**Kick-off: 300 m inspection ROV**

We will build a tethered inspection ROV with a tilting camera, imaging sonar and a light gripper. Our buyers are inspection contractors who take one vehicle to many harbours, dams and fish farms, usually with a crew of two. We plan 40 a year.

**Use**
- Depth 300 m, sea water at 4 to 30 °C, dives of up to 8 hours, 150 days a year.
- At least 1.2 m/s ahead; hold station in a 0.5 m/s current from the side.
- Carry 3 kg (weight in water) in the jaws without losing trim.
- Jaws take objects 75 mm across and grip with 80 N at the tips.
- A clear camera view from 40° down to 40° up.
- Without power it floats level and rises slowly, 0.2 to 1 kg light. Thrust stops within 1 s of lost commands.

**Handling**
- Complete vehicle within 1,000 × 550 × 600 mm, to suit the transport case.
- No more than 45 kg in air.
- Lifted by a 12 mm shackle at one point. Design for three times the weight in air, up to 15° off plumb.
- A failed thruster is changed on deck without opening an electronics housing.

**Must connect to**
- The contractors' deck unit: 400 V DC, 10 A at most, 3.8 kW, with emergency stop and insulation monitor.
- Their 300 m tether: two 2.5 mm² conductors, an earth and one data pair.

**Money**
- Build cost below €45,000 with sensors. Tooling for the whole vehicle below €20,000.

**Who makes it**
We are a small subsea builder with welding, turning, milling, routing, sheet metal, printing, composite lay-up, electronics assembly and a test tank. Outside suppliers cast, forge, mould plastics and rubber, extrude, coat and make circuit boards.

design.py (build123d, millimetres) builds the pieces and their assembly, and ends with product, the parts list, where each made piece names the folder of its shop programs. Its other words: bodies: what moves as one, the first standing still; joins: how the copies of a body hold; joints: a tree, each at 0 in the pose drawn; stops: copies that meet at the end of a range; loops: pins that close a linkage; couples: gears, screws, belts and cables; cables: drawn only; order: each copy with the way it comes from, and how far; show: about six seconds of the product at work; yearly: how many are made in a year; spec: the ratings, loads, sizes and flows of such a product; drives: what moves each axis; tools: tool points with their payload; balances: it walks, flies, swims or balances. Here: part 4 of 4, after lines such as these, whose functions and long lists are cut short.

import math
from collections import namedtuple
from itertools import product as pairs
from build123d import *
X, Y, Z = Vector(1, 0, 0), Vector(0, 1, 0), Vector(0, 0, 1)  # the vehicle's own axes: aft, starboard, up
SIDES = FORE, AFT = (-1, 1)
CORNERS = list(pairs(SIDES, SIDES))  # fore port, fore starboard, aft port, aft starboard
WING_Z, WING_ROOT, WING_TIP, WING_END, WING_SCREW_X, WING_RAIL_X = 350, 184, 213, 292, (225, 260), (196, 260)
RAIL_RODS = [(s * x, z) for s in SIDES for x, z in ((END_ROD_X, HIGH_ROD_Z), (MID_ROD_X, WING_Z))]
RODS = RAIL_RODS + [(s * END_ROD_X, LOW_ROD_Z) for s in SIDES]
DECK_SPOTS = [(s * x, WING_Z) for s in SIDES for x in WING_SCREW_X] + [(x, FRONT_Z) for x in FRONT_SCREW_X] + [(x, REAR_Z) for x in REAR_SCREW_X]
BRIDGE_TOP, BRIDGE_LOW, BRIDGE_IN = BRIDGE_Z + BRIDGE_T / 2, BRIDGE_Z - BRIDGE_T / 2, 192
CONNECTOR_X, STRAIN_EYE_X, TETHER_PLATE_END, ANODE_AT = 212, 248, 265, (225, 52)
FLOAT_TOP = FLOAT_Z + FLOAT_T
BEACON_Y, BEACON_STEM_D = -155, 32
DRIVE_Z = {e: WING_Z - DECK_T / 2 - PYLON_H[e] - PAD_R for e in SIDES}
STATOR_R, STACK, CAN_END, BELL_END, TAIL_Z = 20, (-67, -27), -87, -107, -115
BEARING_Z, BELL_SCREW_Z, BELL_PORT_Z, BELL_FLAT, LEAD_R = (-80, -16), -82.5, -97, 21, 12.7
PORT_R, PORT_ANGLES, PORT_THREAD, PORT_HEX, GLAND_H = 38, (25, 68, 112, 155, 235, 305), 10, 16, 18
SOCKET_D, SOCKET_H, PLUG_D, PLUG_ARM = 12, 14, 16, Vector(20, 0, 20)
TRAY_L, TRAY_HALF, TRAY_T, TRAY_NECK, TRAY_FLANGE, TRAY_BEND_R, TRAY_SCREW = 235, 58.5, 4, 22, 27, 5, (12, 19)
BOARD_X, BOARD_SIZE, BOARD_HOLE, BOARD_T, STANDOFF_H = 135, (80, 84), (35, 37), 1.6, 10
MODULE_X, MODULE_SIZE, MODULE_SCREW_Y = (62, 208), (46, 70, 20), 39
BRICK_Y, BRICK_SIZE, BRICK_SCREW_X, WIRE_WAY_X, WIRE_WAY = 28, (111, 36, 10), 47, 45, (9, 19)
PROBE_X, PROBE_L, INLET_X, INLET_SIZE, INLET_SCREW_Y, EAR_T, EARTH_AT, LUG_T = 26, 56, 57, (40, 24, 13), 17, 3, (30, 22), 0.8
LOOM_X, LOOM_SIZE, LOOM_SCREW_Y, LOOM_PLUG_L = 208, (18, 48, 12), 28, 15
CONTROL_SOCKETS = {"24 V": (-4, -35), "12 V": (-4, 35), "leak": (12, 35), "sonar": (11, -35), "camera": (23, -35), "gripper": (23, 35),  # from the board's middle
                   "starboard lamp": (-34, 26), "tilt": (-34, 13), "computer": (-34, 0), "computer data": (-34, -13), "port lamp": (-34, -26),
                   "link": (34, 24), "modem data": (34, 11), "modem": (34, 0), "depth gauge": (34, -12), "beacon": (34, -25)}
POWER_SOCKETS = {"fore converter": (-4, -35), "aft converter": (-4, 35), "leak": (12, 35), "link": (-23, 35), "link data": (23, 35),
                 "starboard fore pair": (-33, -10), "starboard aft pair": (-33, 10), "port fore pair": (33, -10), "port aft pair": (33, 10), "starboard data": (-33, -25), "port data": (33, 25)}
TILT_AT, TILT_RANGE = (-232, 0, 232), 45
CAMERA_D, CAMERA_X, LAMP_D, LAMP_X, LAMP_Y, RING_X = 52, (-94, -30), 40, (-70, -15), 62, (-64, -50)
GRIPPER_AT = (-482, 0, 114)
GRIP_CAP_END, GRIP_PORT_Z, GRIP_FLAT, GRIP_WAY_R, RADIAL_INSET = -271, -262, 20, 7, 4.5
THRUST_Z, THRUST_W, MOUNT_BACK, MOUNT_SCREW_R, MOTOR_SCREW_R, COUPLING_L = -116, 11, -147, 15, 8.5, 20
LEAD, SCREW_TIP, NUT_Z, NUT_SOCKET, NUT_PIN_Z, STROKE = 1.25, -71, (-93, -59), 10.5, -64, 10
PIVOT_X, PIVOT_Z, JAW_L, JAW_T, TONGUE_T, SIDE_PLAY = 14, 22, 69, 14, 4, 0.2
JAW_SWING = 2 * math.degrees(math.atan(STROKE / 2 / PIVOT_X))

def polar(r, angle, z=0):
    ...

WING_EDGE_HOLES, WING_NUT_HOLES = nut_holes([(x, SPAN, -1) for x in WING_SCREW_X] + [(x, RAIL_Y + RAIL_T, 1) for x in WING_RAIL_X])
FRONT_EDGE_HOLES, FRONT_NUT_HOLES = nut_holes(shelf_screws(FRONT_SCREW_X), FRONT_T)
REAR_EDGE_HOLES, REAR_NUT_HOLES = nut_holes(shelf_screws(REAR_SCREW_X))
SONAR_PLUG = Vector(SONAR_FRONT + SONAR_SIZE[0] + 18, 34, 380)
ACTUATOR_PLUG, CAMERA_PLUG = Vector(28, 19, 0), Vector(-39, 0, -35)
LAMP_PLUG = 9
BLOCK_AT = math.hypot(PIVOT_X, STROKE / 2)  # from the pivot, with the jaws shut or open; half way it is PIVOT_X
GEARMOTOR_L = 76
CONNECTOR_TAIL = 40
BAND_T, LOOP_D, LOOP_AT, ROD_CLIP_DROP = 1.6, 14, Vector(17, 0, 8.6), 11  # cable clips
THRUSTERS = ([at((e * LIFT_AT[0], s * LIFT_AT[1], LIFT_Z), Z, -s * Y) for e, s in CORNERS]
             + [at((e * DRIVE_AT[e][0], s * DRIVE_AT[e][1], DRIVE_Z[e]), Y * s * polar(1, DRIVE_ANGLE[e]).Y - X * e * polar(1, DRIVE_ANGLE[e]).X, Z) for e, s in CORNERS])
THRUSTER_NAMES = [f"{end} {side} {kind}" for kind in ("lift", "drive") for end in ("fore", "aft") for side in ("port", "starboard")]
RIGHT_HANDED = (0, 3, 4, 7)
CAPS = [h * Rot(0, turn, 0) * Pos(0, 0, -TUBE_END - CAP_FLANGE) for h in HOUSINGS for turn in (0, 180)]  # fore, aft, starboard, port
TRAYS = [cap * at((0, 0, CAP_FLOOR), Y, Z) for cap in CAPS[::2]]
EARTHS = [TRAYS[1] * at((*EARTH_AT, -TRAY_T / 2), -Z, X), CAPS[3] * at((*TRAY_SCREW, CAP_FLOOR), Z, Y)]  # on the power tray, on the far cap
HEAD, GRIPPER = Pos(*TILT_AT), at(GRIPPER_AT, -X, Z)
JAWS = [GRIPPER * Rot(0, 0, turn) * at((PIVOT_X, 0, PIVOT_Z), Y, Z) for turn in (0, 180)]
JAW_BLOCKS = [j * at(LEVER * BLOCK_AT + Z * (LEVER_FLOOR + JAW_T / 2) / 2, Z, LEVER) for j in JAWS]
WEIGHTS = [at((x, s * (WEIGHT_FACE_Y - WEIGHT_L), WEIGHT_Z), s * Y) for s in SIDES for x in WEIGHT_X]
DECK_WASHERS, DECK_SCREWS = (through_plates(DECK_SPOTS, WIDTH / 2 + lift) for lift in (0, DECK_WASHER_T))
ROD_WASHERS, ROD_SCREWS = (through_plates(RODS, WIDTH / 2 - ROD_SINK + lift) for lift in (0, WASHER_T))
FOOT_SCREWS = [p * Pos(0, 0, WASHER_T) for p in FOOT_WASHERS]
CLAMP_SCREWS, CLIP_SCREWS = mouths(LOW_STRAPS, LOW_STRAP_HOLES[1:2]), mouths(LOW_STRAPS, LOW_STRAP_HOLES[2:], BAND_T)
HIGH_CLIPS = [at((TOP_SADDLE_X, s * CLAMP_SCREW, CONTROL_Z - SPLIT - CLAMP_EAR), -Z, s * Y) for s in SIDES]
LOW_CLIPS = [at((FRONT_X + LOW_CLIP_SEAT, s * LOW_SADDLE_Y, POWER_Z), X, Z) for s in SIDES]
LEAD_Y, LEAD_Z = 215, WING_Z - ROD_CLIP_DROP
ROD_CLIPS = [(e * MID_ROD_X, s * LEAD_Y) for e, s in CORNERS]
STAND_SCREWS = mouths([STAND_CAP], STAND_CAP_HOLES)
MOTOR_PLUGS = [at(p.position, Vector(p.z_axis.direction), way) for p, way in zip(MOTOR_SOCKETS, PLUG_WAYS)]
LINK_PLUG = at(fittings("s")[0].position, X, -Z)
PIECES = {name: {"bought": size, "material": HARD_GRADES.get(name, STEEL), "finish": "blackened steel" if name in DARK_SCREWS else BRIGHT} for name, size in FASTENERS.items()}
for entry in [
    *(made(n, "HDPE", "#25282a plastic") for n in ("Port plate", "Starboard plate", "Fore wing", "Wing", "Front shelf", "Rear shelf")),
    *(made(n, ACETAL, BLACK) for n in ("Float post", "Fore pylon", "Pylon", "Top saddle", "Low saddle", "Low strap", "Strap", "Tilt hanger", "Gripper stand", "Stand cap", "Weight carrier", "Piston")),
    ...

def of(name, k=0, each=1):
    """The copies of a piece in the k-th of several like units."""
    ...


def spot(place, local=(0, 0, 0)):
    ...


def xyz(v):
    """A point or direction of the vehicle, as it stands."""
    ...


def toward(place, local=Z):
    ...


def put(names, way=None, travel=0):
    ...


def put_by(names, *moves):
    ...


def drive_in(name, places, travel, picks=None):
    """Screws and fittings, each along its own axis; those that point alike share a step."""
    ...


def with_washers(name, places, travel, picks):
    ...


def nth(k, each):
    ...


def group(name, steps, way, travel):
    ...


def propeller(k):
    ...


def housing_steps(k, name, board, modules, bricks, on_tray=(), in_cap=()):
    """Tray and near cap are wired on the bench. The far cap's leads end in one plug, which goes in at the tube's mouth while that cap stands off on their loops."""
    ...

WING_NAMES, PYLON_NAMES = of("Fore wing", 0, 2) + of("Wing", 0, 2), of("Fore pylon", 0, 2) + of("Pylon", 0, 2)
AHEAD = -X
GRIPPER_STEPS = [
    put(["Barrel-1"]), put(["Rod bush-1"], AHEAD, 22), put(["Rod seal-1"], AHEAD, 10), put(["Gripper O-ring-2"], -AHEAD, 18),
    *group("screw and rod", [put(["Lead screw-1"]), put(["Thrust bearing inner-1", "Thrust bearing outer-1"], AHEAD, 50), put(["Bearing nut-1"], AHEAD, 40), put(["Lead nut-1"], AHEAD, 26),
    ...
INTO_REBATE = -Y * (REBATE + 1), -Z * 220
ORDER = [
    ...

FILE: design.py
    put(of("Tie rod", 0, len(RAIL_RODS)), -Y, 480), put(of("Rod clip", 0, len(ROD_CLIPS)), -Z, 20), put(["Starboard plate-1"], Y, 20),
    {"group": "front shelf", "steps": [
        put(["Front shelf-1"]), put([f"Barrel nut-{k}" for k in range(17, 25)], Z, 20), put(of("Low saddle", 0, 2) + ["Gripper stand-1"], Z, 10), *with_washers("Foot", FOOT_SCREWS, 35, [0, 2, 4, 5, 6, 7]),
        *group("power housing", housing_steps(1, "power", "Distribution board-1", of("Thruster driver", 0, 2), of("Bus converter", 0, 2),
                                              (["Inlet fuses-1", "Earth lug-1"], of("Inlet screw", 0, 2) + ["Earth screw-1"]), (["Earth lug-2"], ["Earth screw-2"])), X, 140),
        put(of("Low strap", 0, 2), X, 80), *with_washers("Foot", FOOT_SCREWS, 35, [1, 3]), *drive_in("Clamp screw", CLAMP_SCREWS, 45),
        put(of("Cable clip", 1, 2), X, 20), *drive_in("Clip screw", CLIP_SCREWS, 20),
        *group("gripper", GRIPPER_STEPS, Z, 100), put(["Stand cap-1"], Z, 80), *drive_in("Stand screw", STAND_SCREWS, 90)]},
    put_by(["@front shelf"], *INTO_REBATE),
    {"group": "rear shelf", "steps": [
        put(["Rear shelf-1"]), put([f"Barrel nut-{k}" for k in range(25, 29)], Z, 20), put(of("Weight carrier", 0, 2) + ["Ballast-1"], Z, 10), *with_washers("Foot", FOOT_SCREWS, 35, range(8, 14)),
        *drive_in("Trim weight", WEIGHTS, 145), *drive_in("Weight screw", WEIGHTS, 150)]},
    put_by(["@rear shelf"], *INTO_REBATE), put_by(["Tie rod-5", "Tie rod-6"], *INTO_REBATE),
    *with_washers("Deck", DECK_SCREWS, 35, nth(1, len(DECK_SPOTS))), *with_washers("Rod", ROD_SCREWS, 30, nth(1, len(RODS))),
    *(put_by(of("Motor plug", k), toward(p) * 12, -X * p.position.X, Z * 150) for k, p in enumerate(MOTOR_PLUGS[:4])),
    *(put_by(of("Motor plug", k), -Z * 12, X * e * 80) for k, (e, s) in enumerate(CORNERS, 4)),
    *drive_in("Motor plug", MOTOR_PLUGS, 12, [len(THRUSTERS)]), put(["Link plug-1"], X, 20),
    put(["Port plate-1"], -Y, 20), *with_washers("Deck", DECK_SCREWS, 35, nth(0, len(DECK_SPOTS))), *with_washers("Rod", ROD_SCREWS, 30, nth(0, len(RODS))),
    *group("float", [put(["Float-1"]), put(["Beacon-1"], Z, 90), put(["Beacon nut-1"], -Z, 30), put(of("Belly float", 0, 2) + of("Side float", 0, 2), -Z, 40)], Z, 180), put(of("Float washer", 0, 4), Z, 90), put(of("Float screw", 0, 4), Z, 110)]

# Dry screws and the pylon screws are set with medium thread-locker, the other wet ones with sealing grease, and hot parts lie on thermal paste; none of these is listed
JOINS = [
    *(join for k in range(len(THRUSTERS)) for join in [
        [*of("Stator", k), *of("Motor can", k), "glue"], [*of("Rotor", k), *of("Propeller shaft", k), "glue"], [*of("Shaft seal", k), *of("Motor can", k), "press"],
        [*of("Propeller pin", k), *of("Propeller shaft", k), "press"], [*of("Wave washer", k), *of("End bell", k), "press"],
        *([ring, *of("Propeller shaft", k), "press"] for ring in of("Shaft bearing inner", k, 2)), *([insert, *of("Duct", k), "press"] for insert in of("Duct insert", k, 2))]),
    *(join for k in range(2) for join in [
        *([post, *of("Tray", k), "press"] for post in of("Standoff", k, 4)), [*of("Leak probe", k), *of("Tray", k), "glue"],
        [*of("Strap", k), "Pressure tube-1", "clamp"], [*of("Low strap", k), "Pressure tube-2", "clamp"], [*of("Lamp", k), "Cradle-1", "clamp"],
        [*of("Belly float", k), "Float-1", "glue"], [*of("Side float", k), "Float-1", "glue"]]),
    *([f"Barrel nut-{k + 1}", deck, "press"] for k, deck in enumerate([w for w in WING_NAMES for _ in WING_NUT_HOLES] + ["Front shelf-1"] * len(FRONT_NUT_HOLES) + ["Rear shelf-1"] * len(REAR_NUT_HOLES))),
    *([insert, "Cradle-1", "press"] for insert in of("Cradle insert", 0, 3)),
    *([f"Rod clip-{k + 1}", f"Tie rod-{RODS.index((x, WING_Z)) + 1}", "snap"] for k, (x, y) in enumerate(ROD_CLIPS)),
    ["Camera-1", "Cradle-1", "clamp"], ["Tilt actuator-1", "Tilt hanger-1", "clamp"], ["Stand cap-1", "Motor tube-1", "clamp"],
    ["Thrust bearing outer-1", "Barrel-1", "press"], ["Rod bush-1", "Barrel-1", "press"], ["Rod seal-1", "Barrel-1", "press"],
    ["Nut pin-1", "Lead nut-1", "press"], ["Drive pin-1", "Push rod-1", "press"]]

BODIES = {
    "frame": [],
    **{f"{name} rotor": [propeller(k), *of("Propeller shaft", k), *of("Rotor", k), *of("Shaft bearing inner", k, 2), *of("Shaft circlip", k), *of("Propeller pin", k), *of("Propeller nut", k)]
       for k, name in enumerate(THRUSTER_NAMES)},
    "camera head": ["Tilt output-1", "Cradle-1", "Camera-1", "Camera port-1", *of("Lamp", 0, 2), *of("Lamp lens", 0, 2), *of("Flange screw", 0, 4), *of("Cradle insert", 0, 3), *of("Cradle screw", 0, 3)],
    "lead screw": ["Lead screw-1", "Gearmotor shaft-1", "Coupling-1", *of("Coupling screw", 0, 2), "Thrust bearing inner-1", "Bearing nut-1"],
    "push rod": ["Push rod-1", "Lead nut-1", "Nut pin-1", "Drive pin-1", *of("Pin clip", 2, 2)], "upper jaw": ["Jaw-1"], "lower jaw": ["Jaw-2"],
    "upper jaw block": ["Jaw block-1"], "lower jaw block": ["Jaw block-2"]}


# ================================================================ cables
def run(points, radius, body="frame"):
    """A lead from point to point, with a bend of that radius at each corner."""
    points = [Vector(p) for p in points]
    ways = [(b - a).normalized() for a, b in zip(points, points[1:])]
    marks = [(points[0], ways[0])]
    for corner, a, b in zip(points[1:], ways, ways[1:]):
        turn = math.radians(a.get_angle(b))
        reach = radius * math.tan(turn / 2)
        marks += [(corner - a * reach, a), (corner + b * reach, b)] if turn > 0.02 else [(corner, b)]
    return [[body, xyz(p), xyz(w)] for p, w in [*marks, (points[-1], ways[-1])]]


def cable(d, points, finish="black rubber", start=()):
    return {"d": d, "finish": finish, "through": [*start, *run(points, 3.3 * d)]}


def trunk(s, angle):
    """Up to the control housing's clip on that side, down, and out through the power housing's; angle is its place in the bundle."""
    high, low = (spot(clips[s > 0], LOOP_AT) for clips in (HIGH_CLIPS, LOW_CLIPS))
    points = [(high.X + 28, high.Y, TRUNK_Z), high + X * 28, high - X * 38, low - Y * s * 40, low + Y * s * 40]
    points = [Vector(p) for p in points]
    ways = [(b - a).normalized() for a, b in zip(points, points[1:])]
    out = [points[0] + polar(3.5, angle)]
    for corner, a, b in zip(points[1:], ways, ways[1:] + ways[-1:]):
        out.append(out[-1] + a * ((corner - out[-1]).dot(a + b) / a.dot(a + b)))
    return out


def through_trunk(s, angle, end):
    """The trunk, run out to the corner of the turn into a port."""
    *way, last = trunk(s, angle)
    return [*way, (last.X, end[0].Y, last.Z), *end]


def tray_points(k, *points):
    return [spot(TRAYS[k], p) for p in points]


def plugged(k, name):
    """Where a lead meets that socket of housing k's board."""
    x, y = (CONTROL_SOCKETS, POWER_SOCKETS)[k][name]
    return Vector(BOARD_X + x, y, BOARD_TOP)


def outside(c, i, out=42):
    """From out before port i of cap c into its penetrator, where the jacket ends."""
    return [spot(CAPS[c], polar(PORT_R, PORT_ANGLES[i], z)) for z in (-out, JACKET_END)]


def inside(c, i, points, d=3, colour=0):
    """The cores of port i of cap c, on to these points of the tray; None stands for the port's own y or z."""
    start = spot(CAPS[c], polar(PORT_R, PORT_ANGLES[i], JACKET_END))
    own = spot(TRAYS[c // 2].inverse(), start)
    return cable(d, [start, *tray_points(c // 2, *([o if v is None else v for v, o in zip(p, own)] for p in points))], WIRE[colour])


def over(k, name, x, y, z=36):
    """Up through the wire way at x, y, and over to that socket."""
    end = plugged(k, name)
    return [(x, y, UNDER), (x, y, z), (end.X, end.Y, z), end]


def to_board(i, name):
    """From the control housing's near cap: the upper ports over the computer, the lower ones under the tray."""
    end = plugged(0, name)
    if PORT_ANGLES[i] < 180:
        return inside(0, i, [(12, None, None), (34, end.Y, 32), (end.X, end.Y, 32), end])
    return inside(0, i, [(40, None, None), *over(0, name, WAYS[1] + 2.2, math.copysign(6.5, end.Y), 42)])


def service_loop(c, i, n, d=3, colour=0, start=()):
    """A far cap's lead winds round the cap's hollow on its way to the loom plug, which lets the cap stand 150 off; n is its place among the others."""
    x, r, y = 246 - n, 28 + 3.3 * n, 6 * n - 12
    first = 45 * math.ceil((220 - (270 if start else PORT_ANGLES[i])) / 45)
    turn = [(x + (450 - a) / 100, *tuple(polar(r, a))[:2]) for a in range(first, 451, 45)]
    way = [*turn, (x, y, LOOM_Z), (LOOM_X + LOOM_SIZE[0] / 2 + LOOM_PLUG_L, y, LOOM_Z)]
    return cable(d, [*start, *tray_points(c // 2, *way)], WIRE[colour]) if start else inside(c, i, [(turn[0][0], None, None), *way], d, colour)


def from_loom(k, y, points, d=3, colour=0):
    return cable(d, tray_points(k, (LOOM_X, y, -TRAY_T / 2 - LOOM_SIZE[2]), (LOOM_X, y, UNDER), *points), WIRE[colour])


def thruster_cable(k):
    """From the thruster's plug to the power housing's cap on its side."""
    e, s = CORNERS[k % 4]
    start = spot(MOTOR_PLUGS[k], PLUG_ARM)
    x, y, z = start.X, abs(start.Y), start.Z
    rank, out, way = {(0, -1): (2, 54, [(-66, y, z), (-66, y, None)]),  # rank: of its port, from the bow
                      (0, 1): (1, 74, [(x - 10, y, z), (x - 33, LEAD_Y, LEAD_Z), (-104, LEAD_Y, LEAD_Z), (-72, LEAD_Y, 280), (-72, LEAD_Y, None)]),
                      (1, -1): (0, 45, [(x + 16, y, z), (-215, 186, None)]), (1, 1): (3, 56, [(x, y - 29, z), (205, 58, z)])}[k // 4, e]
    end = outside(2 + (s < 0), 3 - rank if s > 0 else rank, out)
    way = [(x, s * y, end[0].Z if z is None else z) for x, y, z in way]
    return cable(6, [start, *way, *(through_trunk(s, 90 if s > 0 else 180, end) if rank == 3 else end)])


def phase_leads(k):
    t = THRUSTERS[k]
    return [cable(1.4, [spot(t, p) for p in ((-BELL_FLAT, y, BELL_PORT_Z), (-LEAD_R, y, BELL_PORT_Z), (-LEAD_R, y, STACK[0] - 5))], colour)
            for y, colour in ((-1.45, "red rubber"), (0, "yellow rubber"), (1.45, "blue rubber"))]


def riser(k, name, pole, d):
    """From a converter under the tray, through a wire way, to its socket."""
    x, y, z = plugged(k, name) + X * pole * d
    side = math.copysign(1, y)
    way, start = (WAYS[side > 0] - side * 2.2, side * (3.8 + 1.9 * pole)), (BOARD_X + side * 20, side * (BRICK_Y + pole * d))
    return cable(d, tray_points(k, (*start, BRICK_LOW), (*start, UNDER), (*way, UNDER), (*way, 36), (x, y, 36), (x, y, z)), WIRE[pole])


def jumper(k, name, pole, d):
    """From a socket to the module at that end of the board."""
    x, y, z = plugged(k, name) + Y * pole * d
    on = x + math.copysign(30, x - BOARD_X)
    return cable(d, tray_points(k, (x, y, z), (x, y, MODULE_TOP + 13), (on, y, MODULE_TOP + 13), (on, y, MODULE_TOP)), WIRE[pole])


WIRE = {-1: "red rubber", 1: "black rubber", 0: "grey rubber", 2: "green rubber", 3: "blue rubber"}  # plus, minus, several cores, earth, data
BOARD_TOP, MODULE_TOP, BRICK_LOW = STANDOFF_H - TRAY_T / 2 + BOARD_T, TRAY_T / 2 + MODULE_SIZE[2], -TRAY_T / 2 - BRICK_SIZE[2]
WAYS, LOOM_Z, INLET_LOW, UNDER = [BOARD_X + e * WIRE_WAY_X for e in SIDES], -(TRAY_T + LOOM_SIZE[2]) / 2, -TRAY_T / 2 - INLET_SIZE[2], -28
JACKET_END, TRUNK_Z = 6, DRIVE_Z[AFT] - BELL_FLAT - PLUG_ARM.Z
BEACON_CLIP = spot(HIGH_CLIPS[0], LOOP_AT) + Z * 3.5
on_head = lambda p, way: [["camera head", xyz(spot(HEAD, p)), xyz(way)]]
lug_end = lambda k: spot(EARTHS[k], (-15, 0, 2))
# Supply: 400 V DC, 10 A, from the deck unit by the tether to the inlet plug and on through a 6.3 A fuse to each bus converter. At the limit of the 48 V rail the converters
#   take 3258 W, which through 300 m of 2.5 mm2 (4.2 ohm) is 9.0 A at 362 V, and 3600 W on deck. The deck unit's stop button and its insulation monitor open its contactor
#   and so cut every drive; the drivers also stop within 1 s of lost commands.
# Earth: the tail's earth core ends on its own screw in the power tray. The bare tray is screwed to the near cap's bare floor and wedged onto the tube's bare ledges;
#   a lead of 1.5 mm2 runs on through the loom plug to a screw in the far cap.
# 48 V, limited to 64 A of the converters' 73: bus converters, distribution board (F1 to F4 25 A, F5 5 A, as the link's contacts). Each of F1 to F4 feeds one pair of a driver's channels;
#   a driver feeds the four thrusters of its side, 7.5 A each and 12 A at the peak, by 3 x 1.5 mm2 cables; the rotors are read from the windings.
# Budget: 30 A a driver and 4 A for the link. The computer's mixer scales the commands to that; a shunt and comparator for each driver on the distribution board enforce it,
#   by the driver's fold-back input in its data lead. So a thruster has its peak only while the others of its side take less.
# Link cable: 48 V, 4 A to both regulators, behind diodes and 470 uF that bridge 2 ms of sag, with the tether's data pair and the RS-485 pair of the drivers.
# 24 V, 6 A: payload regulator, control board, modem. Each wet branch has its own fast fuse there: lamps (switched, 0.8 A on 1.5 A each), gripper motor (H-bridge, 1.1 A on 2 A),
#   sonar (1 A on 2 A), tilt actuator with its encoder (0.3 A on 1 A), beacon (0.2 A on 0.5 A). Tilt and beacon have a second RS-485 pair, proof against 60 V, apart from the drivers'.
#   A TVS array guards each pair at the socket by which it leaves for the sea, and the control board's sockets are alike only where their pins are.
# 12 V, 2 A: logic regulator, control board; from there computer, and camera (on 0.5 A). 5 V, 0.5 A: made on the control board for its chips, depth gauge and leak probes.
# Every outside cable is potted at one cap and plugged at its other end; sonar, beacon, camera, lamps and tilt actuator come with their own wet-mate sockets.
CABLES = [
    *(thruster_cable(k) for k in range(len(THRUSTERS))), *(lead for k in range(len(THRUSTERS)) for lead in phase_leads(k)),
    cable(6, [(CONNECTOR_X, 0, BRIDGE_LOW - CONNECTOR_TAIL), (CONNECTOR_X, 0, TRUNK_Z), *through_trunk(1, 330, outside(2, 5))]),  # tether tail
    cable(6, [spot(LINK_PLUG, PLUG_ARM), (*tuple(spot(LINK_PLUG, PLUG_ARM))[:2], TRUNK_Z), *through_trunk(1, 210, outside(2, 4, 66))]),  # link
    cable(5, [SONAR_PLUG, (183, SONAR_PLUG.Y, SONAR_PLUG.Z), *outside(1, 3)]),  # sonar
    cable(5, [(0, BEACON_Y, FLOAT_TOP - 85), (0, BEACON_Y, BEACON_CLIP.Z), BEACON_CLIP - X * 55, BEACON_CLIP + X * 35, (183, -72, 291), *outside(1, 0)]),  # beacon
    cable(5, [spot(HEAD, ACTUATOR_PLUG), (-183, ACTUATOR_PLUG.Y, TILT_AT[2]), *outside(0, 1)]),  # tilt actuator
    *(cable(5, [(-205, s * LAMP_Y, TILT_AT[2]), (-183, s * LAMP_Y, TILT_AT[2]), *outside(0, i)], start=on_head((LAMP_X[1] + LAMP_PLUG, s * LAMP_Y, 0), X))
      for i, s in ((0, 1), (3, -1))),  # lamps, with slack for the tilt
    cable(5, [(-205, -22, 176), (-183, -22, 176), *outside(0, 4)], start=on_head(CAMERA_PLUG, -Z)),  # camera
    cable(5, [spot(MOTOR_PLUGS[-1], PLUG_ARM), spot(MOTOR_PLUGS[-1], PLUG_ARM) + Z * 40, (-183, 22, 205), *outside(0, 5)]),  # gripper
    *(cable(1.6, [spot(GRIPPER, p) for p in ((x, GRIP_FLAT, GRIP_PORT_Z), (x, 0, GRIP_PORT_Z), (x, 0, MOUNT_BACK - GEARMOTOR_L))], colour) for x, colour in ((-1, "red rubber"), (1, "black rubber"))),
    # power housing
    *(inside(2, i, [(MODULE_X[0] - MODULE_SIZE[0] / 2, None, None)] if i in (0, 3) else [(MODULE_X[0] - 14, None, None), (MODULE_X[0] - 14, None, MODULE_TOP)]) for i in range(4)),  # starboard thrusters
    *(service_loop(3, i, i) for i in range(4)),  # port thrusters
    *(from_loom(1, y, [(WAYS[1] + 2.2, y, UNDER), (WAYS[1] + 2.2, y, 34), (MODULE_X[1], y, 34), (MODULE_X[1], y, MODULE_TOP)]) for y in (-6, -2, 2, 6)),
    *(inside(2, 5, [(18, None, None), (INLET_X - 12, 6 + 3 * pole, None), (INLET_X - 12, 6 + 3 * pole, INLET_LOW)], 2, pole) for pole in SIDES),  # 400 V to the fuses
    *(cable(2, tray_points(1, *((x, s * y + 2 * pole, z) for x, y, z in ((INLET_X + 12, 7, INLET_LOW), (INLET_X + 12, 7, -24), (100, BRICK_Y, -24), (100, BRICK_Y, BRICK_LOW)))), WIRE[pole])
      for s, pole in CORNERS),  # fuses to converters
    cable(2.4, [outside(2, 5)[1], *tray_points(1, (4, EARTH_AT[1], -31), (4, EARTH_AT[1], -5)), lug_end(0)], WIRE[2]),  # earth
    from_loom(1, 18, [(170, 18, -38), (-8 + EARTH_AT[0], 14, -38), (-8 + EARTH_AT[0] - 3, EARTH_AT[1], -6.8)], 2.4, 2), service_loop(3, None, 4, 2.4, 2, [lug_end(1), spot(EARTHS[1], (-30, 0, 6))]),  # earth of the far cap
    inside(2, 4, [(50, None, None), *over(1, "link", WAYS[0] - 2.2, 6.5, 42)]), inside(2, 4, [(44, None, None), *over(1, "link data", WAYS[0] - 2.2, 2, 46)], 2, 3),
    cable(2, [spot(CAPS[2], polar(PORT_R, PORT_ANGLES[i], z)) for i, z in ((5, JACKET_END), (5, 20), (4, 20), (4, JACKET_END))], WIRE[3]),  # the tether's data pair, on into the link
    # control housing
    *(to_board(i, name) for i, name in ((0, "starboard lamp"), (1, "tilt"), (3, "port lamp"), (4, "camera"), (5, "gripper"))),
    *(service_loop(1, i, n) for n, i in enumerate((0, 1, 3, 4))),  # beacon, depth gauge, sonar, link
    *(from_loom(0, y, over(0, name, WAYS[1] + dx, y, 44), 2) for name, dx, y in (("sonar", -2.2, -7), ("beacon", -2.2, -4), ("depth gauge", 2.2, -3), ("link", 2.2, 3))),
    from_loom(0, 0, [(WAYS[1] + 2.2, 0, UNDER), (WAYS[1] + 2.2, 0, 30), (MODULE_X[1], 0, 30), (MODULE_X[1], 0, MODULE_TOP)], 2, 3),  # the sonar's data, to the modem's switch
    *(from_loom(0, s * 18 + 2 * pole, [(172, s * BRICK_Y + 2 * pole, UNDER), (172, s * BRICK_Y + 2 * pole, BRICK_LOW)], 1.8, pole) for s, pole in CORNERS),  # 48 V to the regulators
    cable(3, tray_points(0, *((x, -20, z) for x, z in ((54, MODULE_TOP), (54, 50), (216, 50), (216, MODULE_TOP)))), WIRE[3]),  # computer to the modem's switch
    # both
    *(riser(k, name, pole, d) for k, d, names in ((0, 1.8, ("24 V", "12 V")), (1, 3.5, ("fore converter", "aft converter"))) for name in names for pole in SIDES),
    *(jumper(k, name, pole, d) for k, d, names in ((0, 1.8, ("computer", "modem")), (1, 3, [n for n in POWER_SOCKETS if "pair" in n])) for name in names for pole in SIDES),
    *(jumper(k, name, 0, 2.5) for k, names in enumerate((("computer data", "modem data"), ("port data", "starboard data"))) for name in names),
    *(cable(1.2, tray_points(k, (PROBE_X + 3, 0, -5), (PROBE_X + 3, 0, UNDER), *over(k, "leak", WAYS[0] + 2.2, 1, 30)), WIRE[3]) for k in range(2)),  # leak probes
]

JAW_NAMES = ("upper jaw", "lower jaw")
SPIN = lambda turns: {name: 360 * turns * (1 if k in RIGHT_HANDED else -1) for k, name in enumerate(THRUSTER_NAMES)}
product = {
    "name": "Inspection ROV", "yearly": 40, "pieces": PIECES, "bodies": BODIES, "joins": JOINS,
    "joints": [
        *({"name": name, "type": "hinge", "on": "frame", "moves": f"{name} rotor", "at": xyz(t.position), "axis": xyz(toward(t))} for name, t in zip(THRUSTER_NAMES, THRUSTERS)),
        {"name": "camera tilt", "type": "hinge", "on": "frame", "moves": "camera head", "at": xyz(TILT_AT), "axis": xyz(Y), "range": [-TILT_RANGE, TILT_RANGE]},
        {"name": "gripper screw", "type": "hinge", "on": "frame", "moves": "lead screw", "at": xyz(spot(GRIPPER, (0, 0, THRUST_Z))), "axis": xyz(X), "range": [0, 360 * STROKE / LEAD]},
        {"name": "push rod", "type": "slide", "on": "frame", "moves": "push rod", "at": xyz(GRIPPER_AT), "axis": xyz(AHEAD), "range": [0, STROKE]},
        *({"name": name, "type": "hinge", "on": "frame", "moves": name, "at": xyz(j.position), "axis": xyz(toward(j)), "range": [0, round(JAW_SWING, 1)]} for name, j in zip(JAW_NAMES, JAWS)),
        *({"name": f"{name} block", "type": "slide", "on": name, "moves": f"{name} block", "at": xyz(b.position), "axis": xyz(toward(b, X)), "range": [round(PIVOT_X - BLOCK_AT, 2), 0]}
          for name, b in zip(JAW_NAMES, JAW_BLOCKS))],
    "couples": [{"follows": "push rod", "drive": "gripper screw", "ratio": LEAD / 360, "between": ["Lead nut-1", "Lead screw-1"]}],
    "loops": [{"between": [f"{name} block", "push rod"], "at": xyz(b.position), "axis": xyz(Y)} for name, b in zip(JAW_NAMES, JAW_BLOCKS)],
    "stops": [{"joint": "push rod", "at": 0, "between": ["Jaw-1", "Jaw-2"]}, {"joint": "push rod", "at": STROKE, "between": ["Lead nut-1", "Barrel-1"]}],
    "drives": [
        *({"joint": name, "by": of("Stator", k) + of("Rotor", k), "rated": 0.6, "peak": 0.9, "speed": 28800} for k, name in enumerate(THRUSTER_NAMES)),
        {"joint": "camera tilt", "by": ["Tilt actuator-1", "Tilt output-1"], "rated": 2, "peak": 3, "speed": 45},
        {"joint": "gripper screw", "by": ["Gearmotor-1", "Gearmotor shaft-1"], "rated": 0.9, "peak": 1, "speed": 900}],
    "tools": [{"on": "Jaw mount-1", "at": xyz(spot(GRIPPER, (0, 0, PIVOT_Z + JAW_L / 2))), "payload_kg": 3}],
    "balances": True,
    "cables": CABLES, "order": ORDER,
    "show": [{"move": SPIN(3), "seconds": 1.2, "steady": True}, {"light": True, "seconds": 0.3},
             {"move": {**SPIN(6), "camera tilt": 25}, "seconds": 1.2}, {"move": {**SPIN(9), "camera tilt": -40, "gripper screw": 360 * STROKE / LEAD}, "seconds": 2},
             {"move": {**SPIN(12), "gripper screw": 0}, "seconds": 1.5}, {"move": {**SPIN(9), "camera tilt": 0}, "seconds": 1}],
    "spec": {"size": [488, 903, 518], "grams": 36500,
             "volts": 400, "watts": 3600, "ip": 68, "depth_m": 300,
             "loads": [{"on": "Lifting eye-1", "newtons": 1133, "way": xyz(way)} for way in (Z, Z * polar(1, 15).X + X * polar(1, 15).Y)],  # three times its weight in air, plumb and 15 degrees off
             "work": [{"drive": "gripper screw", "by": "motor", "out": "push rod", "travel": STROKE, "newtons": 1000, "rated": 900}]},
}
